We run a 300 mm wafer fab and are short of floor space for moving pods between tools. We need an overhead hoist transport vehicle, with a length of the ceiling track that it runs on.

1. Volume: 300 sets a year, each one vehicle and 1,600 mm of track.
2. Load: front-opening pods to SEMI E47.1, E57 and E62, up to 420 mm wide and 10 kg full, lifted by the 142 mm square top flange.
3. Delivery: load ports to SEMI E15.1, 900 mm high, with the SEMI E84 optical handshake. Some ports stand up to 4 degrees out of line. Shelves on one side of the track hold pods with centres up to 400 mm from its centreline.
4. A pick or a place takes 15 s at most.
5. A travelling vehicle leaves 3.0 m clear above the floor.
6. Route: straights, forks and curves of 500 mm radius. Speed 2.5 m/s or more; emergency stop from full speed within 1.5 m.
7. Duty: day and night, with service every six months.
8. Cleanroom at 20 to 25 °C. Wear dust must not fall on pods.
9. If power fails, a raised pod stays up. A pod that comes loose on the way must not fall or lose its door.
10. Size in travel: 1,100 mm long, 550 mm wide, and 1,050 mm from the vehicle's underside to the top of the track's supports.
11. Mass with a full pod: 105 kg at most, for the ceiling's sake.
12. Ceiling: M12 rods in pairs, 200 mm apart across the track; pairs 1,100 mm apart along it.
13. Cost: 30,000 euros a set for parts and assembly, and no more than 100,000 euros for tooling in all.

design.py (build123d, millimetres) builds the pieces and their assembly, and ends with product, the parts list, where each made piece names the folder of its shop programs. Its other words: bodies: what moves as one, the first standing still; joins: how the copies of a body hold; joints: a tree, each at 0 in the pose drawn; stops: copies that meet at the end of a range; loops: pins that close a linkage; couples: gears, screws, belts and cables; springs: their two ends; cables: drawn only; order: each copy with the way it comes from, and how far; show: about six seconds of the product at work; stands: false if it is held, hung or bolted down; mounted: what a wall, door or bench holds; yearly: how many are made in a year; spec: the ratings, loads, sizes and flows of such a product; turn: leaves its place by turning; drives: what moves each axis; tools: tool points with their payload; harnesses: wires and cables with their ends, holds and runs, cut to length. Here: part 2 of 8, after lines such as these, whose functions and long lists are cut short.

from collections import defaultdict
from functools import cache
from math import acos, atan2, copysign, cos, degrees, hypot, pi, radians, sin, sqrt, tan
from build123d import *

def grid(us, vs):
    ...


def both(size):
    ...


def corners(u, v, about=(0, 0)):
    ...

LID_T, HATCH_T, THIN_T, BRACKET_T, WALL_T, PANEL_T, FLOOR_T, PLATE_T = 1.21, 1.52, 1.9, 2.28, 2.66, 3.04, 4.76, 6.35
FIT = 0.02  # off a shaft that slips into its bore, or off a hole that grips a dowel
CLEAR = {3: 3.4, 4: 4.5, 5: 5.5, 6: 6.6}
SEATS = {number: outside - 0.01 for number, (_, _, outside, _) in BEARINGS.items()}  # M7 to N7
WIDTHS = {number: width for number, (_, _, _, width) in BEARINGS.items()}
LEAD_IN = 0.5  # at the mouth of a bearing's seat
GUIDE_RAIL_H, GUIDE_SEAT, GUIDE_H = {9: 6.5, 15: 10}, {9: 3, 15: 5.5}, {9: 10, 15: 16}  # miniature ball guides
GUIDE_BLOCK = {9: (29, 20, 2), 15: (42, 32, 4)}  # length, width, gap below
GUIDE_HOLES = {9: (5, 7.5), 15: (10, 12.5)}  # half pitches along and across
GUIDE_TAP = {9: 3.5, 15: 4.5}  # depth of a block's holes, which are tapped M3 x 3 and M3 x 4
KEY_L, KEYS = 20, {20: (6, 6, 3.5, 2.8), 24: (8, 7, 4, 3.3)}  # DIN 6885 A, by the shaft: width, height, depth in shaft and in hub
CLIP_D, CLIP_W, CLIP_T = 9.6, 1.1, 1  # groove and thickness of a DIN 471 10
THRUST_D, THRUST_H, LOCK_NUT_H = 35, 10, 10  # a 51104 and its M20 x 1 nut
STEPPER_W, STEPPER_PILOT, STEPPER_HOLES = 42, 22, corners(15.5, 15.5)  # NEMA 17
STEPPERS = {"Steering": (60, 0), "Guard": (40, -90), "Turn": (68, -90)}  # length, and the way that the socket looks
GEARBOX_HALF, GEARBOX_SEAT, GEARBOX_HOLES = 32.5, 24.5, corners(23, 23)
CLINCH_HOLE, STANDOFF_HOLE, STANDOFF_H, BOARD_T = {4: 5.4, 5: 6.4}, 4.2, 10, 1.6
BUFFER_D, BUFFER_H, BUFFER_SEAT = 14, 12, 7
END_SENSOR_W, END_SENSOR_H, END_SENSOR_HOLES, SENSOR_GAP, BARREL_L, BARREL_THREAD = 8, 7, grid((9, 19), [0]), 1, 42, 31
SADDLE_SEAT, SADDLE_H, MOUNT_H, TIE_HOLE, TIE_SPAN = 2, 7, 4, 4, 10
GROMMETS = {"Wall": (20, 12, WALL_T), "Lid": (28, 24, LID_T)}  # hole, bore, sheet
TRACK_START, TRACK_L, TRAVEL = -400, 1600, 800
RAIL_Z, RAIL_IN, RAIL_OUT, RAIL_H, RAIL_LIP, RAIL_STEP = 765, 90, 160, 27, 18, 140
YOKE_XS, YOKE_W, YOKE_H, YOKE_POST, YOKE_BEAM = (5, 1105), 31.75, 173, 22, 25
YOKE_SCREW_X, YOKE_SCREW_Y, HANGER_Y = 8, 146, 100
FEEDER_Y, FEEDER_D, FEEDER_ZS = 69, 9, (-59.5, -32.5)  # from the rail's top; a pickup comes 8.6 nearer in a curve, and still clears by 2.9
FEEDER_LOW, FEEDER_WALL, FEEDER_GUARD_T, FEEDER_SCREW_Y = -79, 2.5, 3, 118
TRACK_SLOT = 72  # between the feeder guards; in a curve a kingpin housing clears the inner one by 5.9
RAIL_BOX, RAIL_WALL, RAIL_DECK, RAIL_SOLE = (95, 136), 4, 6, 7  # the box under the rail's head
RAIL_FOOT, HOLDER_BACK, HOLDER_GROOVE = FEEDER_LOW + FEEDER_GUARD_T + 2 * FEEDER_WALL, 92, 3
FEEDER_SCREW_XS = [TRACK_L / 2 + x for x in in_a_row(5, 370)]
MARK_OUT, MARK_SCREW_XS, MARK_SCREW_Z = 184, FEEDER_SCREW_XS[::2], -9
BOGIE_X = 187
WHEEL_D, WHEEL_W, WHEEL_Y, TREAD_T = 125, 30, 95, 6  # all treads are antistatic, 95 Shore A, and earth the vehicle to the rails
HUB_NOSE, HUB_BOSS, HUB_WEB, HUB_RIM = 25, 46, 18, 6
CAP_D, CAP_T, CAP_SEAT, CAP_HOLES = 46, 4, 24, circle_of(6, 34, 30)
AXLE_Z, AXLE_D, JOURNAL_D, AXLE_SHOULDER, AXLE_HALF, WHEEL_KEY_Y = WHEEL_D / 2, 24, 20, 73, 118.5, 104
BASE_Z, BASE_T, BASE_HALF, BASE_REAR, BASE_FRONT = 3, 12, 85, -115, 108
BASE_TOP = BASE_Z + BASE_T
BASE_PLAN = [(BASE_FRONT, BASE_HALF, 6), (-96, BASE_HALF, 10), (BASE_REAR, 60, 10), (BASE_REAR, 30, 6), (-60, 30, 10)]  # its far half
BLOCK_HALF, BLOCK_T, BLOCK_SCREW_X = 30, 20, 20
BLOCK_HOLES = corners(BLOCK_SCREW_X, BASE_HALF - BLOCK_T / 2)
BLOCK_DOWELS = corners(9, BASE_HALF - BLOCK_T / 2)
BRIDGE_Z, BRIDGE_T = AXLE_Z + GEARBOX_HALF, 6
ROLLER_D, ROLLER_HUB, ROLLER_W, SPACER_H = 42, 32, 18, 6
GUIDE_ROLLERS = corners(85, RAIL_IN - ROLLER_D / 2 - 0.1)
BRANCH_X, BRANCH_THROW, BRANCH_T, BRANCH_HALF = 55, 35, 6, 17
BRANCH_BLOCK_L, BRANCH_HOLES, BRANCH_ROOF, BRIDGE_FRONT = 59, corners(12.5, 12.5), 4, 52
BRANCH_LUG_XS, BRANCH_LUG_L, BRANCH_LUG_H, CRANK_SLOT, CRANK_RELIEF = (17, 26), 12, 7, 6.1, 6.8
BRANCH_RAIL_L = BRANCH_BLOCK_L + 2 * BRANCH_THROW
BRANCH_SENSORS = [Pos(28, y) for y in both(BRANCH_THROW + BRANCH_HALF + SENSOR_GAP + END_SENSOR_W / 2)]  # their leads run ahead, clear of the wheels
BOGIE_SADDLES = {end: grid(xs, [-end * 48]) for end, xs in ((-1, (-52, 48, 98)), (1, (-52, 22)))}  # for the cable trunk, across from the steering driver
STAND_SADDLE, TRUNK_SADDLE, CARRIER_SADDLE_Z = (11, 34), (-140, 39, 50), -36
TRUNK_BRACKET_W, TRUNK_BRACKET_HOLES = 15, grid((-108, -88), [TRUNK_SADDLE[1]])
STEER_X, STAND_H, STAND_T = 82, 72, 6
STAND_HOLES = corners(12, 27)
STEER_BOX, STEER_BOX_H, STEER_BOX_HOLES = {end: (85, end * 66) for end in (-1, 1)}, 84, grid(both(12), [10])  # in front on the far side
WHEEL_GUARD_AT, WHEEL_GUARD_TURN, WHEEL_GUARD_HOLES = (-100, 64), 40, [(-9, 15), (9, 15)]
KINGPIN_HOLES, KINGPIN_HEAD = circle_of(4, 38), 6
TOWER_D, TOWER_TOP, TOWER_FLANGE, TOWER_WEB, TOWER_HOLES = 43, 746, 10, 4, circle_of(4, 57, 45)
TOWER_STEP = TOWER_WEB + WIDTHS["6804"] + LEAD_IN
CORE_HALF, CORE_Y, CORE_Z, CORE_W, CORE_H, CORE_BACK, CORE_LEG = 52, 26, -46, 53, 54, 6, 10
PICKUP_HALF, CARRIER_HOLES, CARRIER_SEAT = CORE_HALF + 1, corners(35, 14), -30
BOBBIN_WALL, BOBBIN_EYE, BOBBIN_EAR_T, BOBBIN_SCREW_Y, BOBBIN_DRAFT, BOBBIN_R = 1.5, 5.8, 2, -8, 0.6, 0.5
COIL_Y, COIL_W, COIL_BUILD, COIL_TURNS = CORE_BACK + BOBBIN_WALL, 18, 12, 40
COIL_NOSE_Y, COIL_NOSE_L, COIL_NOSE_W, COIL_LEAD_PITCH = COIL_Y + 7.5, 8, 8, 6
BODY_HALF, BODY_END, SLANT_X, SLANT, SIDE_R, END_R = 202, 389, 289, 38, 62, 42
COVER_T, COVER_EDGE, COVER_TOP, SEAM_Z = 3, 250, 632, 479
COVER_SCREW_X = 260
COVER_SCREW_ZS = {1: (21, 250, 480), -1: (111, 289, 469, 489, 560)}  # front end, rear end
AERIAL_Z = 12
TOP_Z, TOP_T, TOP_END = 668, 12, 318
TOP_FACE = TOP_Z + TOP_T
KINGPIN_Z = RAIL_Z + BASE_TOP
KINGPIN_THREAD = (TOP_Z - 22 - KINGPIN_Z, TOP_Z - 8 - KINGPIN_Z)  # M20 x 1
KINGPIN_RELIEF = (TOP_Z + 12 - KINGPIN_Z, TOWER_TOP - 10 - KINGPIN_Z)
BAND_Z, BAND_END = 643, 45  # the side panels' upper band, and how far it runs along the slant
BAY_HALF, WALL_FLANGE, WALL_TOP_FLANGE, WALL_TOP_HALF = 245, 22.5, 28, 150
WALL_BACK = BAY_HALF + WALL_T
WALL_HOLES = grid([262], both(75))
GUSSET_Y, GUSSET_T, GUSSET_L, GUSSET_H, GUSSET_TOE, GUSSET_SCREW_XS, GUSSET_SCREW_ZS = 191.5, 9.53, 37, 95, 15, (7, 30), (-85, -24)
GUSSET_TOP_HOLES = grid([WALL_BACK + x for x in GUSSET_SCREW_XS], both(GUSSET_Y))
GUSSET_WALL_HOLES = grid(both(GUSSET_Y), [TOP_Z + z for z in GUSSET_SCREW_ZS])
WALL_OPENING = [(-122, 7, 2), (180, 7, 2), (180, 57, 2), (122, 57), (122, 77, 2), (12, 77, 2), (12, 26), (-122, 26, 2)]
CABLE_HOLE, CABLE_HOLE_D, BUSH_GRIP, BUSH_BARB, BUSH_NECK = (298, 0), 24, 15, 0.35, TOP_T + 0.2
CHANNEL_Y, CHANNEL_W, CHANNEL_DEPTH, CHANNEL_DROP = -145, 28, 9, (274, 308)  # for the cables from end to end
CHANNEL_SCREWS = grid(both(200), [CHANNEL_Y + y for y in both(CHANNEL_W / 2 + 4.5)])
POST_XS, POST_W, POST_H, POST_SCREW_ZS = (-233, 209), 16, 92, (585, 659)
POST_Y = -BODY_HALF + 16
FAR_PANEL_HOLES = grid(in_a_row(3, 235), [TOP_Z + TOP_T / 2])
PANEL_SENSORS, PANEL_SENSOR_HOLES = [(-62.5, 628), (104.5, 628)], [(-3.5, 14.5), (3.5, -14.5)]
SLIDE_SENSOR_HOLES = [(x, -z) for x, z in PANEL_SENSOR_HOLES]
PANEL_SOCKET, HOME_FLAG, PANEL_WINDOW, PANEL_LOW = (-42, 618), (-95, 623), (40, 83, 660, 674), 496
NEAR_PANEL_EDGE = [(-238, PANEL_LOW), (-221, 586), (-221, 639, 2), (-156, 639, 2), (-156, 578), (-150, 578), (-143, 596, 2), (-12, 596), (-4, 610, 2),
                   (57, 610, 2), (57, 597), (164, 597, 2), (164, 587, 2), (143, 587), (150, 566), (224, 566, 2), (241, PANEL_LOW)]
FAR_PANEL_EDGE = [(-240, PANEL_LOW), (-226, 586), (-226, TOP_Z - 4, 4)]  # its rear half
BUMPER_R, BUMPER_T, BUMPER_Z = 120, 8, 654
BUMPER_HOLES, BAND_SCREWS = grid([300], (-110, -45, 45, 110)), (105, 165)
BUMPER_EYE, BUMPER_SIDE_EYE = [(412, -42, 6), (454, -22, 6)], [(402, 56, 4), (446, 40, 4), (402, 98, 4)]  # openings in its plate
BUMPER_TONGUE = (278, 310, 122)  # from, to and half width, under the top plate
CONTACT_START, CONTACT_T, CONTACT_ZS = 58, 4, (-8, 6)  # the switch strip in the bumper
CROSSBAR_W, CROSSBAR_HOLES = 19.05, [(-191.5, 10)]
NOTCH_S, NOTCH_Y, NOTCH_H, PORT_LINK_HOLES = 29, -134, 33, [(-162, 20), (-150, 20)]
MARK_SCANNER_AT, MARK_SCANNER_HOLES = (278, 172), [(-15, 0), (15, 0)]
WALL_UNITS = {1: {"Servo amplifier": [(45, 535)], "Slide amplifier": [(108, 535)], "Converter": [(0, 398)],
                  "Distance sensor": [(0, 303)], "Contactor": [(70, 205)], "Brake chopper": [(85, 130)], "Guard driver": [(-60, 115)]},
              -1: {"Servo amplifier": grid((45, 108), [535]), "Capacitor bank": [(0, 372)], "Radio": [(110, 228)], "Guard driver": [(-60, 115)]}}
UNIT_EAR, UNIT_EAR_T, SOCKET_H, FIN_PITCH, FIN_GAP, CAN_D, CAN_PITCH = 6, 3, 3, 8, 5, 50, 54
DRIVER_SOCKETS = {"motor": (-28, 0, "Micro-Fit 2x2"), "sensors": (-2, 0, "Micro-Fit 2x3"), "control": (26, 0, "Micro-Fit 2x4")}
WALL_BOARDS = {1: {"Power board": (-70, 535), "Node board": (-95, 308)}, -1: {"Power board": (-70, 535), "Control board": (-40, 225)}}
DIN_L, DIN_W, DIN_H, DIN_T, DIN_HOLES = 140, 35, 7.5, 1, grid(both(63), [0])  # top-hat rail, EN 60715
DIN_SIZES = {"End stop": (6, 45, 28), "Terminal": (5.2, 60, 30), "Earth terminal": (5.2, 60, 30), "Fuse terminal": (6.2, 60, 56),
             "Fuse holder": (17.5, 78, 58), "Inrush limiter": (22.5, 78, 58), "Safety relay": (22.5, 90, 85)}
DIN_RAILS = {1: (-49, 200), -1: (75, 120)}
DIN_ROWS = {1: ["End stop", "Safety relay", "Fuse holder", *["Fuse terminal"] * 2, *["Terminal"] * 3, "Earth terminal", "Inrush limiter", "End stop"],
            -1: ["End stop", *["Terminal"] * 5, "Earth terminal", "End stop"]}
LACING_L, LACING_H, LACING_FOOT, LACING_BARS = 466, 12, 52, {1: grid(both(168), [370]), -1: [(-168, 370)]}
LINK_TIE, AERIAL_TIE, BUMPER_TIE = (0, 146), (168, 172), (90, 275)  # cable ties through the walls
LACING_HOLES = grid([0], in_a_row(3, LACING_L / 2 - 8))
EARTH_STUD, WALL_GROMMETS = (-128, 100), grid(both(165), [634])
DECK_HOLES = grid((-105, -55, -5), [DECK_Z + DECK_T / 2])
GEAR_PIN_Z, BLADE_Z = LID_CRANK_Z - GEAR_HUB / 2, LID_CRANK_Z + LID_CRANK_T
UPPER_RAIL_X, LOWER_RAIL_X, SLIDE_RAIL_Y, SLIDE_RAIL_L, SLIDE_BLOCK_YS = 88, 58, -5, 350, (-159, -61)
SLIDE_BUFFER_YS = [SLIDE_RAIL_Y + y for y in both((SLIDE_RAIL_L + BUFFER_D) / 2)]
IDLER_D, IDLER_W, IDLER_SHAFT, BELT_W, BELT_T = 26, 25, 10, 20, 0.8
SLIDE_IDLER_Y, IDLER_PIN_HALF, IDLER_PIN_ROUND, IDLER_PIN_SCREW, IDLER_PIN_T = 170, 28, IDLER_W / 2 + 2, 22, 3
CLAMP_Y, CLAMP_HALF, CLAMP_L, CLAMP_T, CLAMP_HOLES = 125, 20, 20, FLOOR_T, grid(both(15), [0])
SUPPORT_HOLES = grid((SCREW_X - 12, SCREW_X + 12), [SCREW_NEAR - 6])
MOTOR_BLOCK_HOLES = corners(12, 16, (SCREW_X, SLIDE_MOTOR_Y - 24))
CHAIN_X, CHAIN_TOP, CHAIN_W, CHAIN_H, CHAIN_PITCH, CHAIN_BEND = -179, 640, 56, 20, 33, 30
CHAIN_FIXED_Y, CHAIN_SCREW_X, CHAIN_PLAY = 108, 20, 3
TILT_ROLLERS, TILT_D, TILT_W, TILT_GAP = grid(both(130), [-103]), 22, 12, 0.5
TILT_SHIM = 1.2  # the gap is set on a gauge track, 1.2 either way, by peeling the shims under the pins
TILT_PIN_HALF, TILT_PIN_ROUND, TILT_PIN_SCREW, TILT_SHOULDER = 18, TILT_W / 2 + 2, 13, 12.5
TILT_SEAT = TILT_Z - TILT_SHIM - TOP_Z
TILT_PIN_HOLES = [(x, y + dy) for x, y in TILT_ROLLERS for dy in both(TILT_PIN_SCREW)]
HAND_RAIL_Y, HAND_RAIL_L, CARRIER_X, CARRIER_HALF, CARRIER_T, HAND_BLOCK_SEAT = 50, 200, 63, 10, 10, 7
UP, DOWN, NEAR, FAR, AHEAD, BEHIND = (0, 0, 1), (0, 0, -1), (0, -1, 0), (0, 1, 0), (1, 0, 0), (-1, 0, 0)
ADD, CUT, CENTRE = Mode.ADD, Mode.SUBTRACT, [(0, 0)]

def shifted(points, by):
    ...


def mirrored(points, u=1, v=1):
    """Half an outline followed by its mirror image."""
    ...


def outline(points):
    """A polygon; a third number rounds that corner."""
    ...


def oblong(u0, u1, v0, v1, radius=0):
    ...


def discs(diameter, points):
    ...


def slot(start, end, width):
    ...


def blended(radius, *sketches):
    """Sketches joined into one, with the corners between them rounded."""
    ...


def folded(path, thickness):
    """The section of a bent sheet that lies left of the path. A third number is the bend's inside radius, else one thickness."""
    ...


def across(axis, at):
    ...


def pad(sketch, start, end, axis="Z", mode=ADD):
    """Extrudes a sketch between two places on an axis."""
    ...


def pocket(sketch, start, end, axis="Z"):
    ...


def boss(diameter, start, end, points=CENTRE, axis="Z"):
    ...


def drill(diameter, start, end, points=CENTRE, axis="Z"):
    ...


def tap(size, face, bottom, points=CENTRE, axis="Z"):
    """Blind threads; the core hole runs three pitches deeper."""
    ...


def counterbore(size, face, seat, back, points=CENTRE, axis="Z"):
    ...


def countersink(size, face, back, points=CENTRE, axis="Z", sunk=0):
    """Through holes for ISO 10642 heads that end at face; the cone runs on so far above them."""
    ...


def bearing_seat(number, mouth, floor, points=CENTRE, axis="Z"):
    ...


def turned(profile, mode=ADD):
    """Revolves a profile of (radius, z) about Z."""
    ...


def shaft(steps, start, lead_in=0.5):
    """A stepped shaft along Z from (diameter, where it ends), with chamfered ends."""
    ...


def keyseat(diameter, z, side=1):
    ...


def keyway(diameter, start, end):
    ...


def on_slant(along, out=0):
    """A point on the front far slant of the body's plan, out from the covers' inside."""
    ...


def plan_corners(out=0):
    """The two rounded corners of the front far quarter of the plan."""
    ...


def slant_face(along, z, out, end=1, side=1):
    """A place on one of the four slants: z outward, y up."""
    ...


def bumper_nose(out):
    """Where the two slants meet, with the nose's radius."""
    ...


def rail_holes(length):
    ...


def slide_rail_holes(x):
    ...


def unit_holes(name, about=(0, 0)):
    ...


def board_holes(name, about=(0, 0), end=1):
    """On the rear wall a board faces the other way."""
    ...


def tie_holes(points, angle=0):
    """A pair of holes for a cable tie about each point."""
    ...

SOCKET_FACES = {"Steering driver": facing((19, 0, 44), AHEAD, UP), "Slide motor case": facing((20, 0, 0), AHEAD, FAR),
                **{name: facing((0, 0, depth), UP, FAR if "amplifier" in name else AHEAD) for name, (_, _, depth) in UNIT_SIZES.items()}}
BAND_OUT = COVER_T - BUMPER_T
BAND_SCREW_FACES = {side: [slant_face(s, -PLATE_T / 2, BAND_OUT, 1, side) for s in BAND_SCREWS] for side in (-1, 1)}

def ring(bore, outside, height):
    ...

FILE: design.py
def make_end_sensor():
    """Its head is at x = 0; one kind senses with its end, the other with its side."""
    with BuildPart() as sensor:
        pad(oblong(0, 25, *both(END_SENSOR_W / 2), 0.5), 0, END_SENSOR_H)
        boss(4, 25, 28, [(0, END_SENSOR_H / 2)], "X")
        drill(3.2, 0, END_SENSOR_H, END_SENSOR_HOLES)
    return sensor.part


def make_barrel_sensor():
    """It senses with its end, at z = 0."""
    with BuildPart() as sensor:
        shaft([(5, -BARREL_THREAD), (8, 0)], -BARREL_L)
    return sensor.part


def make_key(diameter):
    width, height, depth, _ = KEYS[diameter]
    with BuildPart() as key:
        pad(slot(*grid([0], both((KEY_L - width) / 2)), width), -depth, height - depth, "X")
    return key.part


def guide_rail(size, length):
    height = GUIDE_RAIL_H[size]
    with BuildPart() as rail:
        pad(outline(mirrored([(size / 2, 0), (size / 2, height - 3.5), (size / 2 - 1, height - 2.5), (size / 2, height - 1.5), (size / 2, height)], u=-1)), *both(length / 2), "X")
        counterbore(3, height, GUIDE_SEAT[size], 0, grid(rail_holes(length), [0]))
    return rail.part


def guide_block(size, length, holes):
    (_, width, gap), height, half = GUIDE_BLOCK[size], GUIDE_RAIL_H[size], size / 2 + 0.05
    with BuildPart() as block:
        pad(oblong(*both(length / 2), *both(width / 2)), gap, GUIDE_H[size])
        pocket(outline(mirrored([(half, 0), (half, height - 3.5), (half - 1, height - 2.5), (half, height - 1.5), (half, height + 0.05)], u=-1)), *both(length), "X")
        drill(3, GUIDE_H[size], GUIDE_H[size] - GUIDE_TAP[size], holes)
    return block.part


def make_slide_rail():
    return guide_rail(15, SLIDE_RAIL_L)


def make_slide_block():
    return guide_block(15, GUIDE_BLOCK[15][0], corners(*GUIDE_HOLES[15]))


def make_branch_rail():
    return guide_rail(15, BRANCH_RAIL_L)


def make_branch_block():
    return guide_block(15, BRANCH_BLOCK_L, BRANCH_HOLES)


def make_hand_rail():
    return guide_rail(9, HAND_RAIL_L)


def make_hand_block():
    return guide_block(9, GUIDE_BLOCK[9][0], corners(*GUIDE_HOLES[9]))


def stepper_case(length, socket_angle, output=5):
    """NEMA 17, its face on z = 0."""
    with BuildPart() as case:
        pad(oblong(*both(STEPPER_W / 2), *both(STEPPER_W / 2)), -length, 0)
        chamfer(case.edges().filter_by(Axis.Z), 4)
        boss(STEPPER_PILOT, 0, 2)
        drill(output + 0.1, -20, 2)
        drill(3, -5, 0, STEPPER_HOLES)
        pad(Rot(0, 0, socket_angle) * oblong(0, STEPPER_W / 2 + 6, *both(8)), -length, 8 - length)
    return case.part


def motor_shaft(diameter, length, flat=0):
    with BuildPart() as output:
        boss(diameter, -20, length)
        if flat:
            pocket(oblong(diameter / 2 - 0.5, diameter, *both(diameter)), length - flat, length)
    return output.part


def gearmotor_case(side_mounted):
    """Right-angle hollow-shaft gearbox about Z, with its 60 mm servo toward -x."""
    with BuildPart() as case:
        pad(oblong(*both(GEARBOX_HALF), *both(GEARBOX_HALF), 4), *both(GEARBOX_HALF))
        boss(54, -47, -GEARBOX_HALF, axis="X")
        pad(oblong(*both(31), *both(31), 4), -57, -47, "X")
        pad(oblong(*both(30), *both(30), 8), -135, -57, "X")
        pad(oblong(-130, -106, *both(10), 2), 30, 42, "Y")  # power and brake plug
        drill(35.1, *both(GEARBOX_HALF))
        if side_mounted:
            counterbore(5, GEARBOX_HALF, GEARBOX_SEAT, -GEARBOX_HALF, GEARBOX_HOLES)
        else:
            drill(5, GEARBOX_HALF, GEARBOX_HALF - 12, GEARBOX_HOLES, "Y")
    return case.part


def gearmotor_encoder(socket):
    with BuildPart() as cap:
        pad(oblong(*both(29), *both(29), 10), -162, -135, "X")
        boss(44, -180, -162, axis="X")
        fillet(cap.edges().sort_by(Axis.X)[0], 5)
        if socket:
            boss(12, 29, 62, [(-142, 0)], "Y")
    return cap.part


# ---------------------------------------------------------------- Track

def track_rail(side):
    """A hollow extrusion: the wheels run on its top, the guide rollers on its inner face, and the box below carries from yoke to yoke."""
    (inner, outer), groove = RAIL_BOX, HOLDER_GROOVE - RAIL_H
    yoke_holes = [(x - TRACK_START + dx, YOKE_SCREW_Y) for x in YOKE_XS for dx in both(YOKE_SCREW_X)]
    with BuildPart() as rail:
        pad(outline([(RAIL_IN, 0, 1), (RAIL_OUT, 0, 1), (RAIL_OUT, -RAIL_LIP, 1), (RAIL_STEP, -RAIL_LIP), (RAIL_STEP, -RAIL_H, 1), (outer, -RAIL_H),
                     (outer, RAIL_FOOT, 1), (inner, RAIL_FOOT, 1), (inner, groove), (HOLDER_BACK - 0.2, groove), (HOLDER_BACK - 0.2, -RAIL_H), (RAIL_IN, -RAIL_H, 1)]), 0, TRACK_L, "X")
        pocket(oblong(inner + RAIL_WALL, outer - RAIL_WALL, RAIL_FOOT + RAIL_SOLE, -RAIL_DECK, 3), 0, TRACK_L, "X")
        counterbore(6, -RAIL_LIP, 7 - RAIL_LIP, 0, yoke_holes)
        drill(4, RAIL_FOOT, RAIL_FOOT + RAIL_SOLE, grid(FEEDER_SCREW_XS, [FEEDER_SCREW_Y]))
        if side > 0:
            tap(4, RAIL_OUT, RAIL_OUT - 9, grid(MARK_SCREW_XS, [MARK_SCREW_Z]), "Y")
        else:
            mirror(about=Plane.XZ, mode=Mode.REPLACE)
    return rail.part


def make_near_rail():
    return track_rail(-1)


def make_far_rail():
    return track_rail(1)


def make_yoke():
    with BuildPart() as yoke:
        inner = RAIL_OUT - YOKE_POST
        pad(outline(mirrored([(RAIL_OUT, YOKE_H, 18), (RAIL_OUT, 0), (inner, 0), (inner, YOKE_H - YOKE_BEAM, 8)], u=-1)), *both(YOKE_W / 2), "X")
        tap(6, 0, 16, corners(YOKE_SCREW_X, YOKE_SCREW_Y))
        drill(13, YOKE_H - YOKE_BEAM, YOKE_H, grid([0], both(HANGER_Y)))  # for M12 ceiling rods
    return yoke.part


def make_feeder_holder():
    """An angle whose back stands in the rail's groove. The cradles on its two arms hold the feeder cables in the pickups' slots."""
    low, top, web = FEEDER_LOW + FEEDER_GUARD_T, HOLDER_GROOVE - RAIL_H - 0.5, RAIL_BOX[0]
    with BuildPart() as holder:
        pad(outline([(HOLDER_BACK, low, 1), (RAIL_BOX[1], low), (RAIL_BOX[1], low + FEEDER_WALL), (web, low + FEEDER_WALL), (web, top, 1), (HOLDER_BACK, top, 1)]), *both(TRACK_L / 2), "X")
        for z in FEEDER_ZS:
            pad(oblong(FEEDER_Y, HOLDER_BACK, z - FEEDER_WALL / 2, z + FEEDER_WALL / 2), *both(TRACK_L / 2), "X")
            boss(FEEDER_D + 3, *both(TRACK_L / 2), [(FEEDER_Y, z)], "X")
            drill(FEEDER_D, *both(TRACK_L / 2), [(FEEDER_Y, z)], "X")
            pocket(oblong(FEEDER_Y - FEEDER_D, FEEDER_Y, z - 4, z + 4), *both(TRACK_L / 2), "X")
        drill(CLEAR[4], low, low + FEEDER_WALL, feeder_holes())
    return holder.part


def feeder_holes():
    return [(x - TRACK_L / 2, FEEDER_SCREW_Y) for x in FEEDER_SCREW_XS]


def make_feeder_cover():
    with BuildPart() as cover:
        out, under = RAIL_STEP + FEEDER_WALL, -RAIL_H - FEEDER_WALL
        pad(outline([(RAIL_BOX[1] + 0.5, -RAIL_H), (out + 4, -RAIL_H, 2), (out - 2, FEEDER_LOW), (RAIL_STEP - 2, FEEDER_LOW), (RAIL_STEP + 3.5, under, 1), (RAIL_BOX[1] + 0.5, under)]), *both(TRACK_L / 2), "X")
        pad(oblong(RAIL_BOX[0] + 0.5, RAIL_STEP, RAIL_FOOT - FEEDER_WALL, RAIL_FOOT), *both(TRACK_L / 2), "X")
        drill(CLEAR[4], RAIL_FOOT - FEEDER_WALL, RAIL_FOOT, feeder_holes())
    return cover.part


def make_feeder_guard():
    """Screens the feeder from below, and is the face that the tilt rollers bear on."""
    with BuildPart() as guard:
        pad(oblong(TRACK_SLOT / 2, RAIL_STEP - FEEDER_WALL, 0, FEEDER_GUARD_T), *both(TRACK_L / 2), "X")
        countersink(4, 0, FEEDER_GUARD_T, feeder_holes())
    return guard.part


def make_feeder_cable():
    with BuildPart() as cable:
        boss(FEEDER_D, *both(TRACK_L / 2), axis="X")
    return cable.part


def make_mark_strip():
    """Carries the address marks on its underside."""
    with BuildPart() as strip:
        pad(outline([(RAIL_OUT, -2), (RAIL_OUT, FEEDER_LOW), (MARK_OUT, FEEDER_LOW), (MARK_OUT, FEEDER_LOW + 3), (RAIL_OUT + 3, FEEDER_LOW + 3, 1), (RAIL_OUT + 3, -2)]), 0, TRACK_L, "X")
        drill(CLEAR[4], RAIL_OUT, MARK_OUT, grid(MARK_SCREW_XS, [MARK_SCREW_Z]), "Y")
    return strip.part


# ---------------------------------------------------------------- Bogies

def wheel_guard_places():
    x, y = WHEEL_GUARD_AT
    return [Pos(x, -y) * Rot(0, 0, -WHEEL_GUARD_TURN), Pos(x, y) * Rot(0, 0, 180 + WHEEL_GUARD_TURN)]


def holes_at(place, holes):
    """Where a piece's holes fall on the plate that it stands on."""
    return [tuple((place * Pos(*hole)).position)[:2] for hole in holes]


def end_sensor_holes(sensors):
    return [hole for place in sensors for hole in holes_at(place, END_SENSOR_HOLES)]


def make_bogie_base():
    """Drilled for both bogies."""
    with BuildPart() as base:
        pad(outline(mirrored(BASE_PLAN, v=-1)), 0, BASE_T)
        drill(AXLE_D, 0, BASE_T)
        drill(5, 0, BASE_T, KINGPIN_HOLES + CARRIER_HOLES)
        drill(6, 0, BASE_T, GUIDE_ROLLERS)
        drill(4 - FIT, 0, BASE_T, BLOCK_DOWELS)
        drill(3, 0, BASE_T, BOGIE_SADDLES[1] + BOGIE_SADDLES[-1])
        drill(4, 0, BASE_T, [hole for place in wheel_guard_places() for hole in holes_at(place, WHEEL_GUARD_HOLES)] + TRUNK_BRACKET_HOLES)
        counterbore(6, 0, 6, BASE_T, BLOCK_HOLES)
        counterbore(4, 0, 4, BASE_T, shifted(STAND_HOLES, (STEER_X, 0)) + [hole for at in STEER_BOX.values() for hole in shifted(STEER_BOX_HOLES, at)])
    return base.part


def make_axle_block():
    """About the axle, its outer face on y = 0."""
    foot, holes = BASE_TOP - AXLE_Z, grid(both(BLOCK_SCREW_X), [-BLOCK_T / 2])
    with BuildPart() as block:
        pad(oblong(*both(BLOCK_HALF), -BLOCK_T, 0), foot, GEARBOX_HALF)
        drill(36, -BLOCK_T, 0, axis="Y")
        bearing_seat("6004", 0, -WIDTHS["6004"], axis="Y")
        tap(6, foot, foot + 16, holes)
        drill(4 + FIT, foot, foot + 7, [(x, y - BASE_HALF) for x, y in BLOCK_DOWELS if y > 0])
        tap(5, GEARBOX_HALF, GEARBOX_HALF - 12, holes)
    return block.part


def make_axle():
    with BuildPart() as axle:
        shaft([(JOURNAL_D - FIT, -BASE_HALF), (JOURNAL_D, -AXLE_SHOULDER), (AXLE_D - FIT, AXLE_SHOULDER), (JOURNAL_D, BASE_HALF), (JOURNAL_D - FIT, AXLE_HALF)], -AXLE_HALF, 1)
        keyseat(AXLE_D, 0)
        for side in (-1, 1):
            keyseat(JOURNAL_D, side * WHEEL_KEY_Y)
            tap(6, side * AXLE_HALF, side * (AXLE_HALF - 14))
    return axle.part


def make_wheel_hub():
    """Its nose bears on the axle bearing's inner ring, and the keyway runs out through it."""
    rim, nose = WHEEL_D / 2 - TREAD_T, BASE_HALF - WHEEL_Y
    with BuildPart() as hub:
        turned([(0, nose), (HUB_NOSE / 2, nose), (HUB_NOSE / 2, nose + 1), (HUB_BOSS / 2 - 6, nose + 1), (HUB_BOSS / 2, 0), (HUB_BOSS / 2, HUB_WEB, 3),
                (rim - HUB_RIM, HUB_WEB, 3), (rim - HUB_RIM, 0), (rim, 0), (rim, WHEEL_W), (rim - HUB_RIM, WHEEL_W),
                (rim - HUB_RIM - 2, WHEEL_W - 2), (CAP_D / 2 + 0.5, WHEEL_W - 2), (CAP_D / 2 + 0.5, CAP_SEAT), (0, CAP_SEAT)])
        keyway(JOURNAL_D, nose, CAP_SEAT)
        tap(4, CAP_SEAT, CAP_SEAT - 10, CAP_HOLES)
    return hub.part


def tread(outside, bore, width, edge):
    with BuildPart() as part:
        turned([(bore / 2, 0), (outside / 2, 0, edge), (outside / 2, width, edge), (bore / 2, width)])
    return part.part


def make_wheel_tread():
    return tread(WHEEL_D, WHEEL_D - 2 * TREAD_T, WHEEL_W, 2)


def make_wheel_cap():
    with BuildPart() as cap:
        shaft([(CAP_D, CAP_T)], 0)
        drill(CLEAR[6], 0, CAP_T)
        drill(CLEAR[4], 0, CAP_T, CAP_HOLES)
    return cap.part


def make_roller_hub():
    with BuildPart() as hub:
        boss(ROLLER_HUB, 0, ROLLER_W)
        drill(16, 0, ROLLER_W)
        bearing_seat("626", 0, WIDTHS["626"])
        bearing_seat("626", ROLLER_W, ROLLER_W - WIDTHS["626"])
    return hub.part


def make_roller_tread():
    return tread(ROLLER_D, ROLLER_HUB, ROLLER_W, 1.5)


def make_roller_spacer():
    return ring(6.1, 9.5, SPACER_H)


def make_bogie_bridge():
    """Its four lugs are the branch carriage's stops."""
    stop = BRANCH_THROW + BRANCH_HALF
    with BuildPart() as bridge:
        pad(oblong(-BLOCK_HALF - 2, BRIDGE_FRONT, *both(BASE_HALF), 4), 0, BRIDGE_T)
        for end, side in corners(1, 1):
            pad(oblong(*sorted(end * x for x in BRANCH_LUG_XS), *sorted((side * stop, side * (stop + BRANCH_LUG_L)))), 0, BRIDGE_T + BRANCH_LUG_H)
        countersink(5, BRIDGE_T, 0, BLOCK_HOLES + GEARBOX_HOLES)
        drill(3, 0, BRIDGE_T, grid([0], rail_holes(BRANCH_RAIL_L)) + end_sensor_holes(BRANCH_SENSORS))
    return bridge.part


def make_branch_carriage():
    """Straddles its guide block; the crank's pin runs in the slot of its tongue."""
    seat, side = GUIDE_H[15] - 1, GUIDE_BLOCK[15][1] / 2 + 0.5
    with BuildPart() as carriage:
        pad(outline(mirrored([(STEER_X + BRANCH_THROW + 10, 9, 5), (STEER_X - 6, 9, 10), (BRANCH_X + 10, BRANCH_HALF, 10), (-BRANCH_X - 12, BRANCH_HALF, 8)], v=-1)), 0, BRANCH_T)
        pad(oblong(*both(side + 9), *both(BRANCH_HALF)), 0, seat + BRANCH_ROOF)
        pocket(oblong(*both(side), *both(BRANCH_HALF)), 0, seat)
        drill(CLEAR[3], seat, seat + BRANCH_ROOF, BRANCH_HOLES)
        drill(6, 0, BRANCH_T, grid(both(BRANCH_X), [0]))
        pocket(slot((STEER_X - 1, 0), (STEER_X + BRANCH_THROW + 1, 0), CRANK_SLOT), 0, BRANCH_T)
        pocket(slot((STEER_X - 1, 0), (STEER_X + 2, 0), CRANK_RELIEF), 0, BRANCH_T)
    return carriage.part


def make_steering_stand():
    with BuildPart() as stand:
        pad(outline(mirrored([(32, STAND_H, 3), (32, 0), (22, 0), (22, 16), (26, 20, 5), (26, STAND_H - STAND_T, 5)], u=-1)), *both(STEPPER_W / 2), "X")
        drill(STEPPER_PILOT + 0.1, STAND_H - STAND_T, STAND_H)
        drill(CLEAR[3], STAND_H - STAND_T, STAND_H, STEPPER_HOLES)
        tap(4, 0, 10, STAND_HOLES)
        drill(3, -32, 0, [STAND_SADDLE], "Y")
    return stand.part


def crank(length, bore, pin, thickness):
    """A lever toward -x, with a set screw from +x."""
    with BuildPart() as lever:
        pad(blended(6, slot((-length, 0), (0, 0), 12), discs(20, CENTRE)), 0, thickness)
        drill(bore, 0, thickness)
        drill(pin, 0, thickness, [(-length, 0)])
        drill(4, 0, 10, [(0, thickness / 2)], "X")
    return lever.part


def make_steering_crank():
    return crank(BRANCH_THROW, 5, 6 - FIT, 8)


def make_buffer():
    with BuildPart() as buffer:
        boss(BUFFER_D, 0, BUFFER_H)
        counterbore(4, BUFFER_H, BUFFER_SEAT, 0)
    return buffer.part


def make_kingpin():
    """Hangs by its head, whose underside is z = 0; it is relieved between its two bearings."""
    with BuildPart() as pin:
        shaft([(JOURNAL_D, KINGPIN_RELIEF[0]), (JOURNAL_D - 0.4, KINGPIN_RELIEF[1]), (JOURNAL_D, TOWER_TOP - KINGPIN_Z), (23.5, -BASE_T),
               (AXLE_D - FIT, 0), (50, KINGPIN_HEAD)], KINGPIN_THREAD[0], 1)
        drill(CLEAR[5], 0, KINGPIN_HEAD, KINGPIN_HOLES)
    return pin.part


def make_pickup_carrier():
    height = BASE_Z - CORE_Z + CORE_H / 2
    with BuildPart() as carrier:
        pad(oblong(*both(PICKUP_HALF), *both(CORE_Y)), -height, 0)
        drill(TOWER_D + 3, -height, 0)
        counterbore(5, -height, CARRIER_SEAT, 0, CARRIER_HOLES)
        for end in (-1, 1):
            tap(4, end * PICKUP_HALF, end * (PICKUP_HALF - 9), grid(both(CORE_Y + BOBBIN_SCREW_Y), [CORE_Z - BASE_Z]), "X")
            tap(3, end * PICKUP_HALF, end * (PICKUP_HALF - 7), [(0, CARRIER_SADDLE_Z - BASE_Z)], "X")
    return carrier.part


def make_pickup_core():
    with BuildPart() as core:
        pad(oblong(0, CORE_W, *both(CORE_H / 2)), *both(CORE_HALF), "X")
        for side in (-1, 1):
            pocket(oblong(CORE_BACK, CORE_W + 10, side * CORE_LEG / 2, side * (CORE_H - CORE_LEG) / 2, 0.8), *both(CORE_HALF), "X")
    return core.part


def round_the_leg(build):
    """An outline so far out from the bobbin's eye."""
    return oblong(*both(PICKUP_HALF + build), *both(BOBBIN_EYE + build), build)


def winding_room(way):
    """Half the room round the bobbin's hub, between its flanges, which thin toward their rims."""
    half, height = PICKUP_HALF + BOBBIN_WALL, BOBBIN_EYE + BOBBIN_WALL
    with BuildPart() as room:
        extrude(oblong(*both(2 * PICKUP_HALF), COIL_Y, COIL_Y + COIL_W), CORE_H, dir=way, taper=-BOBBIN_DRAFT)
        pocket(outline(mirrored([(half - height * tan(radians(BOBBIN_DRAFT)), way[2] * height, BOBBIN_WALL), (half, 0)], u=-1)), 0, CORE_W, "Y")
        fillet([edge for edge in room.edges() if 0.1 < abs(edge.center().Z) < height + 1], BOBBIN_R)
    return room.part


def make_pickup_bobbin():
    """Its ears are screwed to the carrier's ends, so that its flange holds the core as well."""
    top = COIL_Y + COIL_W + BOBBIN_WALL
    with BuildPart() as bobbin:
        pad(round_the_leg(BOBBIN_WALL + COIL_BUILD + 1), CORE_BACK, top, "Y")
        add(winding_room(UP), mode=CUT)
        add(winding_room(DOWN), mode=CUT)
        extrude(across("Y", CORE_BACK) * round_the_leg(0), top, dir=FAR, taper=-BOBBIN_DRAFT, mode=CUT)
        for end in (-1, 1):
            root = oblong(end * PICKUP_HALF, end * (PICKUP_HALF + BOBBIN_EAR_T), *both(8))
            extrude(across("Y", CORE_BACK) * root, CORE_BACK - BOBBIN_SCREW_Y + 7, dir=NEAR, taper=BOBBIN_DRAFT)
            fillet(bobbin.edges().sort_by_distance((end * (PICKUP_HALF + BOBBIN_EAR_T), CORE_BACK, 0))[0], BOBBIN_R)
        drill(CLEAR[4], *both(PICKUP_HALF + BOBBIN_EAR_T), [(BOBBIN_SCREW_Y, 0)], "X")
    return bobbin.part


def make_pickup_coil():
    """Litz wire, cast in resin. The joints to its two insulated leads lie buried in the nose at +x."""
    end = PICKUP_HALF + BOBBIN_WALL + COIL_BUILD
    with BuildPart() as coil:
        pad(round_the_leg(BOBBIN_WALL + COIL_BUILD), COIL_Y, COIL_Y + COIL_W, "Y")
        pocket(round_the_leg(BOBBIN_WALL), COIL_Y, COIL_Y + COIL_W, "Y")
        fillet([edge for face in coil.faces().filter_by(Axis.Y) for edge in face.inner_wires()[0].edges()], BOBBIN_R)
        pad(slot(*grid([COIL_NOSE_Y + y for y in both(COIL_LEAD_PITCH / 2)], [0]), COIL_NOSE_W), end, end + COIL_NOSE_L, "X")
    return coil.part


def make_wheel_guard():
    with BuildPart() as guard:
        pad(folded([(0, 86), (0, 0), (22, 0)], PANEL_T), *both(16), "X")
        pad(outline(mirrored([(16, 12), (36, 30, 4), (36, 86, 4)], u=-1)), 0, PANEL_T, "Y")
        for x in both(24):
            pocket(slot((x, 54), (x, 66), 12), 0, PANEL_T, "Y")
        drill(8, 0, PANEL_T, [(-2, 66)], "Y")
        drill(CLEAR[4], 0, PANEL_T, WHEEL_GUARD_HOLES)
    return guard.part


def make_trunk_bracket():
    """Lies under the rear bogie's base, at z = 0, and holds the motor's cables beside the encoder."""
    x, y, z = TRUNK_SADDLE
    with BuildPart() as bracket:
        pad(folded([(TRUNK_BRACKET_HOLES[-1][0] + 6, 0), (x + PANEL_T, 0), (x + PANEL_T, z - BASE_Z + 6)], PANEL_T), *(y + v for v in both(TRUNK_BRACKET_W / 2)), "Y")
        drill(CLEAR[4], -PANEL_T, 0, TRUNK_BRACKET_HOLES)
        drill(3, x, x + PANEL_T, [(y, z - BASE_Z)], "X")
    return bracket.part


def make_travel_motor_case():
    return gearmotor_case(side_mounted=False)


def make_travel_motor_encoder():
    return gearmotor_encoder(socket=True)


def make_travel_motor_output():
    """A set screw in its collar holds it on the axle."""
    with BuildPart() as output:
        boss(35, -GEARBOX_HALF, GEARBOX_HALF + 12)
        keyway(AXLE_D, -GEARBOX_HALF, GEARBOX_HALF + 12)
        drill(4, -18, 0, [(0, GEARBOX_HALF + 6)], "X")
    return output.part


def make_steering_motor_case():
    return stepper_case(*STEPPERS["Steering"])


def make_steering_motor_shaft():
    return motor_shaft(5, 19, 12)


def housed(length, width, height, holes, size=3):
    """A bought unit that stands on z = 0, with tapped holes there."""
    with BuildPart() as unit:
        pad(oblong(*both(length / 2), *both(width / 2), 2), 0, height)
        drill(size, 0, min(10, height - 1), holes)
    return unit.part


def plug_size(kind):
    if kind == "RJ45":
        return 13.5, 13
    pins = int(kind[-1])
    return (float(kind.split()[1]) * pins, 8) if kind.startswith("pluggable") else (3 * pins + 1, 7)


def sockets(kinds, face):
    """Shrouded headers on a unit's face."""
    for x, y, kind in kinds.values():
        half_x, half_y = (size / 2 + 0.2 for size in plug_size(kind))
        extrude(face * Pos(x, y) * (oblong(*both(half_x + 1), *both(half_y + 1)) - oblong(*both(half_x), *both(half_y))), SOCKET_H, dir=face.z_axis.direction)


def make_steering_driver():
    with BuildPart() as driver:
        add(housed(38, 36, STEER_BOX_H, STEER_BOX_HOLES, 4))
        sockets(DRIVER_SOCKETS, SOCKET_FACES["Steering driver"])
    return driver.part


# ---------------------------------------------------------------- Top frame

def at_both_ends(points):
    return [(end * x, y) for end in (-1, 1) for x, y in points]


def chain_holes(y):
    return grid([CHAIN_X + x for x in both(CHAIN_SCREW_X)], [y])


def make_top_plate():
    quarter = [(TOP_END, BODY_HALF - (TOP_END - SLANT_X) * tan(radians(SLANT))), plan_corners()[0]]
    with BuildPart() as plate:
        pad(outline(mirrored(mirrored(quarter, u=-1), v=-1)), 0, TOP_T)
        drill(TOWER_D + 0.1, 0, TOP_T, at_both_ends([(BOGIE_X, 0)]))
        drill(CABLE_HOLE_D, 0, TOP_T, at_both_ends([CABLE_HOLE]))
        sides = [CHANNEL_Y + y for y in both(CHANNEL_W / 2)]
        pocket(oblong(*both(sum(CHANNEL_DROP) / 2), *sides), TOP_T - CHANNEL_DEPTH, TOP_T)
        for end in (-1, 1):
            pocket(oblong(*(end * x for x in CHANNEL_DROP), *sides, 7), 0, TOP_T)
        for x, y in TILT_ROLLERS:
            pocket(Pos(x, y) * oblong(*both(TILT_D / 2 + 6), *both(TILT_PIN_ROUND), 7), 0, TOP_T)
            pocket(slot((x, y - TILT_PIN_HALF), (x, y + TILT_PIN_HALF), TILT_SHOULDER + 0.1), TILT_SEAT, TOP_T)
        drill(16, 0, TOP_T, [MARK_SCANNER_AT])
        drill(5, 0, TOP_T, at_both_ends(shifted(TOWER_HOLES, (BOGIE_X, 0)) + BUMPER_HOLES))
        drill(3, 0, TOP_T, slide_rail_holes(UPPER_RAIL_X) + CHANNEL_SCREWS)
        drill(4, 0, TOP_T, grid(both(UPPER_RAIL_X), SLIDE_BUFFER_YS) + TILT_PIN_HOLES)
        countersink(5, TOP_T, 0, SUPPORT_HOLES + MOTOR_BLOCK_HOLES + grid(POST_XS, [POST_Y]) + at_both_ends(WALL_HOLES))
        countersink(4, TOP_T, 0, shifted(CLAMP_HOLES, (0, CLAMP_Y)) + chain_holes(CHAIN_FIXED_Y) + at_both_ends(GUSSET_TOP_HOLES))
        countersink(3, TOP_T, 0, shifted(MARK_SCANNER_HOLES, MARK_SCANNER_AT))
        tap(4, BODY_HALF, BODY_HALF - 10, shifted(FAR_PANEL_HOLES, (0, -TOP_Z)), "Y")
    return plate.part


def make_tilt_roller_sleeve():
    return ring(IDLER_SHAFT, TILT_SHOULDER, TILT_W)


def make_tilt_roller():
    return tread(TILT_D, TILT_SHOULDER + 0.6, TILT_W, 1)


def flattened_ends(half, round_half, screw):
    """Both ends of a pin along Z become tongues, whose undersides lie on its axis."""
    for side in (-1, 1):
        for x0, x1 in ((-IDLER_SHAFT, 0), (IDLER_PIN_T, IDLER_SHAFT)):
            pocket(oblong(x0, x1, *both(IDLER_SHAFT)), side * round_half, side * half)
    drill(CLEAR[4], 0, IDLER_PIN_T, grid([0], both(screw)), "X")


def make_tilt_pin():
    """Along Z; the roller stands between its shoulder and a circlip."""
    with BuildPart() as pin:
        boss(IDLER_SHAFT, *both(TILT_PIN_HALF))
        boss(TILT_SHOULDER, -TILT_PIN_HALF, -TILT_W / 2)
        revolve(Plane.XZ * oblong(CLIP_D / 2, IDLER_SHAFT, TILT_W / 2, TILT_W / 2 + CLIP_W), Axis.Z, mode=CUT)
        flattened_ends(TILT_PIN_HALF, TILT_PIN_ROUND, TILT_PIN_SCREW)
    return pin.part


def make_shim():
    return ring(4.3, 9, TILT_SHIM)


def make_channel_cover():
    with BuildPart() as cover:
        pad(oblong(*both(CHANNEL_DROP[1] + 6), *(CHANNEL_Y + y for y in both(CHANNEL_W / 2 + 10)), 4), 0, LID_T)
        drill(CLEAR[3], 0, LID_T, CHANNEL_SCREWS)
    return cover.part


def make_cable_bush():
    """Lines the hole through top plate and bumper plate; its throat grips the bundle at z = 0, and its barb snaps under the top plate."""
    bore, seat, low = CABLE_HOLE_D / 2 - 2, CABLE_HOLE_D / 2, -TOP_T - PLATE_T - 2
    with BuildPart() as bush:
        turned([(bore, low, 1), (seat - 0.3, low), (seat + BUSH_BARB, -BUSH_NECK - 2), (seat + BUSH_BARB, -BUSH_NECK), (seat, -BUSH_NECK),
                (seat, 0), (seat + 3, 0), (seat + 3, 2), (BUSH_GRIP / 2, 2, 2.5), (BUSH_GRIP / 2, -6), (bore, -9)])
    return bush.part


def make_kingpin_housing():
    """The top plate lies on its flange, at z = 0. The bore is stepped, so that the lower bearing drops freely to its own seat."""
    height = TOWER_TOP - TOP_Z
    with BuildPart() as housing:
        shaft([(69, 0), (TOWER_D, height)], -TOWER_FLANGE)
        drill(26, -TOWER_FLANGE, height)
        bearing_seat("6904", height, height - WIDTHS["6904"])
        drill(SEATS["6804"] + 2 * LEAD_IN, TOWER_STEP, height)
        bearing_seat("6804", TOWER_STEP, TOWER_WEB)
        drill(THRUST_D, -TOWER_FLANGE, 0)
        drill(CLEAR[5], -TOWER_FLANGE, 0, TOWER_HOLES)
    return housing.part


def make_kingpin_sleeve():
    """Stands between the inner rings, so that no ball is loaded when the kingpin is drawn in by its thread."""
    return ring(20.5, 23.8, TOWER_TOP - TOP_Z - TOWER_WEB - WIDTHS["6804"] - WIDTHS["6904"])


def make_panel_post():
    with BuildPart() as post:
        pad(oblong(*both(POST_W / 2), 0, 24), -POST_H, 0)
        tap(5, 0, -14, [(0, POST_Y + BODY_HALF)])
        tap(4, 0, 8, grid([0], [z - TOP_Z for z in POST_SCREW_ZS]), "Y")
    return post.part


def side_panel_blank(side, lower_edge):
    """A sheet whose upper band wraps round the corners; lower_edge runs from the rear to the front."""
    path = mirrored([on_slant(BAND_END), plan_corners()[0]], u=-1)[::-1]
    edge, low = COVER_EDGE - 0.5, min(p[1] for p in lower_edge)
    pad(folded([(side * p[0], side * p[1], *p[2:]) for p in path], PANEL_T), low, TOP_FACE)
    pocket(outline([(lower_edge[0][0], low - 1), *lower_edge, (lower_edge[-1][0], low - 1)]), 0, side * 2 * BODY_HALF, "Y")
    for end in (-1, 1):
        pocket(oblong(end * edge, end * BODY_END, low - 5, BAND_Z, 2), 0, side * 2 * BODY_HALF, "Y")

def make_near_panel():
    faces = (-BODY_HALF, -BODY_HALF - PANEL_T)
    with BuildPart() as panel:
        side_panel_blank(-1, NEAR_PANEL_EDGE)
        pocket(oblong(*PANEL_WINDOW, 2), *faces, "Y")
        drill(CLEAR[4], *faces, grid(POST_XS, POST_SCREW_ZS) + [HOME_FLAG], "Y")
        drill(CLEAR[3], *faces, [hole for at in PANEL_SENSORS for hole in shifted(PANEL_SENSOR_HOLES, at)], "Y")
        drill(8.2, *faces, [PANEL_SOCKET], "Y")
    return panel.part


def make_far_panel():
    """Cut away for the slide"""
    with BuildPart() as panel:
        side_panel_blank(1, mirrored(FAR_PANEL_EDGE, u=-1))
        drill(CLEAR[4], BODY_HALF, BODY_HALF + PANEL_T, FAR_PANEL_HOLES, "Y")
    return panel.part


def make_home_flag():
    """Hangs on the near panel and reaches under the carriage, whose sensor finds it at home."""
    with BuildPart() as flag:
        pad(folded([(48, -28), (0, -28), (0, 7)], LID_T), *both(4.5), "X")
        drill(CLEAR[4], -LID_T, 0, axis="Y")
    return flag.part


def make_slide_sensor():
    return housed(16, 38, 7, SLIDE_SENSOR_HOLES)


def panel_device(thread, head, height, back, edge):
    """Goes through a hole in a panel whose face is z = 0, and takes a nut behind."""
    with BuildPart() as device:
        turned([(0, -back), (thread / 2, -back), (thread / 2, 0), (head / 2, 0), (head / 2, height, edge), (0, height)])
    return device.part


def make_service_socket():
    return panel_device(8, 14, 6, 9, 1)


def make_mark_scanner():
    return housed(40, 28, 22, MARK_SCANNER_HOLES)


def make_bumper_plate():
    """Roofs the end housing and carries the bumper; its top is z = 0."""
    edge = BAND_OUT - PANEL_T
    (x, y), (root, neck, width) = on_slant(85, edge), BUMPER_TONGUE
    with BuildPart() as plate:
        half = [(root, width, 4), (neck, width, 6), (neck, y, 4), (x, y)]
        pad(outline([*half, bumper_nose(edge), *mirrored(half, v=-1)[len(half):]]), -PLATE_T, 0)
        pocket(outline(mirrored(BUMPER_EYE, v=-1)), -PLATE_T, 0)
        for side in (-1, 1):
            pocket(outline([(u, side * v, radius) for u, v, radius in BUMPER_SIDE_EYE]), -PLATE_T, 0)
        drill(CABLE_HOLE_D + 2, -PLATE_T, 0, [CABLE_HOLE])
        drill(CLEAR[5], -PLATE_T, 0, BUMPER_HOLES)
        with Locations(*BAND_SCREW_FACES[-1], *BAND_SCREW_FACES[1]):
            Hole(1.5, 12)
            Hole(1.25, 13.5)
    return plate.part


def bumper_path(out, start=BAND_END + 1):
    x, y = on_slant(start, out)
    return [(x, y), bumper_nose(out), (x, -y)]


def make_bumper_band():
    with BuildPart() as band:
        pad(folded(bumper_path(BAND_OUT - PANEL_T), PANEL_T), BAND_Z - TOP_Z - 2, TOP_T)
        with Locations(*BAND_SCREW_FACES[-1], *BAND_SCREW_FACES[1]):
            CounterSinkHole(CLEAR[3] / 2, 3.36, 4, 90)
        with Locations(slant_face(CONTACT_START + 8, sum(CONTACT_ZS) / 2, BAND_OUT)):
            Hole(3, 4)  # for the switch strip's lead
    return band.part


def make_bumper_strip():
    with BuildPart() as strip:
        pad(folded(bumper_path(BAND_OUT), BUMPER_T), BUMPER_Z - TOP_Z, TOP_T)
        for level in strip.edges().filter_by(lambda edge: edge.length > 50).group_by(Axis.Z):
            nose = level.filter_by(GeomType.CIRCLE).sort_by(SortBy.RADIUS)[-1:]
            fillet(nose + level.filter_by(GeomType.LINE).sort_by(Axis.X)[-2:], 5)
        pocket(folded(bumper_path(BAND_OUT - 1, CONTACT_START - 1), CONTACT_T + 1), CONTACT_ZS[0] - 0.5, CONTACT_ZS[1] + 0.5)
    return strip.part


def make_bumper_switch():
    with BuildPart() as switch:
        pad(folded(bumper_path(BAND_OUT, CONTACT_START), CONTACT_T), *CONTACT_ZS)
    return switch.part


# ---------------------------------------------------------------- End housings

def unit_studs(end):
    return [hole for name, places in WALL_UNITS[end].items() for at in places for hole in unit_holes(name, at)]


def lacing_studs(end):
    return [hole for at in LACING_BARS[end] for hole in shifted(LACING_HOLES, at)]


def wall_studs(end):
    return unit_studs(end) + lacing_studs(end) + shifted(DIN_HOLES, DIN_RAILS[end]) + [EARTH_STUD]


def wall_standoffs(end):
    return [hole for name, at in WALL_BOARDS[end].items() for hole in board_holes(name, at, end)]


def din_row(end):
    """The units on a wall's rail, side by side about its middle, with their places."""
    widths = [DIN_SIZES[name][0] for name in DIN_ROWS[end]]
    y, z = DIN_RAILS[end]
    return [(name, (y + sum(widths[:k]) + (widths[k] - sum(widths)) / 2, z)) for k, name in enumerate(DIN_ROWS[end])]


def cover_nut_zs(end, side):
    return COVER_SCREW_ZS[end] + ((AERIAL_Z,) if end < 0 < side else ())


def end_wall(end):
    """A channel that hangs by its top flange and two gussets; the guards come out through its openings."""
    tip, faces = BAY_HALF + WALL_FLANGE, (BAY_HALF - 1, WALL_BACK + 1)
    with BuildPart() as wall:
        pad(folded(mirrored([(tip, BODY_HALF), (BAY_HALF, BODY_HALF)], v=-1), WALL_T), 0, TOP_Z - 10)
        pad(folded([(BAY_HALF + WALL_TOP_FLANGE, TOP_Z), (BAY_HALF, TOP_Z), (BAY_HALF, TOP_Z - 10)], WALL_T), *both(WALL_TOP_HALF), "Y")
        pocket(outline(WALL_OPENING), *faces, "X")
        pocket(oblong(165, BODY_HALF + 5, BLADE_Z - 3, BLADE_Z + 7, 2), BAY_HALF, tip, "X")  # for the lid guard
        drill(CLINCH_HOLE[5], TOP_Z - WALL_T, TOP_Z, WALL_HOLES)
        drill(CLEAR[5], *faces, DECK_HOLES, "X")
        drill(CLEAR[5], *faces, CROSSBAR_HOLES, "X")
        drill(CLEAR[4], *faces, GUSSET_WALL_HOLES, "X")
        drill(4, *faces, wall_studs(end), "X")
        drill(STANDOFF_HOLE, *faces, wall_standoffs(end), "X")
        drill(GROMMETS["Wall"][0], *faces, WALL_GROMMETS, "X")
        for side in (-1, 1):
            drill(CLINCH_HOLE[4], 0, side * BODY_HALF, grid([COVER_SCREW_X], cover_nut_zs(end, side)), "Y")
        drill(TIE_HOLE, *faces, tie_holes([BUMPER_TIE], 90) if end > 0 else tie_holes([LINK_TIE], 90) + tie_holes([AERIAL_TIE]), "X")
        if end < 0:
            pocket(oblong(WALL_BACK + WALL_T + 1, tip, 0, NOTCH_H), 0, -BODY_HALF, "Y")
            drill(CLEAR[3], *faces, PORT_LINK_HOLES, "X")
            mirror(about=Plane.YZ, mode=Mode.REPLACE)
    return wall.part


def make_front_wall():
    return end_wall(1)


def make_rear_wall():
    return end_wall(-1)


def make_wall_gusset():
    """Its back lies on the wall, at x = 0, and its top under the top plate, at z = 0."""
    with BuildPart() as gusset:
        pad(outline([(0, 0), (0, -GUSSET_H), (GUSSET_TOE, -GUSSET_H, 3), (GUSSET_L, -GUSSET_TOE, 3), (GUSSET_L, 0)]), *both(GUSSET_T / 2), "Y")
        tap(4, 0, -10, grid(GUSSET_SCREW_XS, [0]))
        tap(4, 0, 10, grid([0], GUSSET_SCREW_ZS), "X")
    return gusset.part
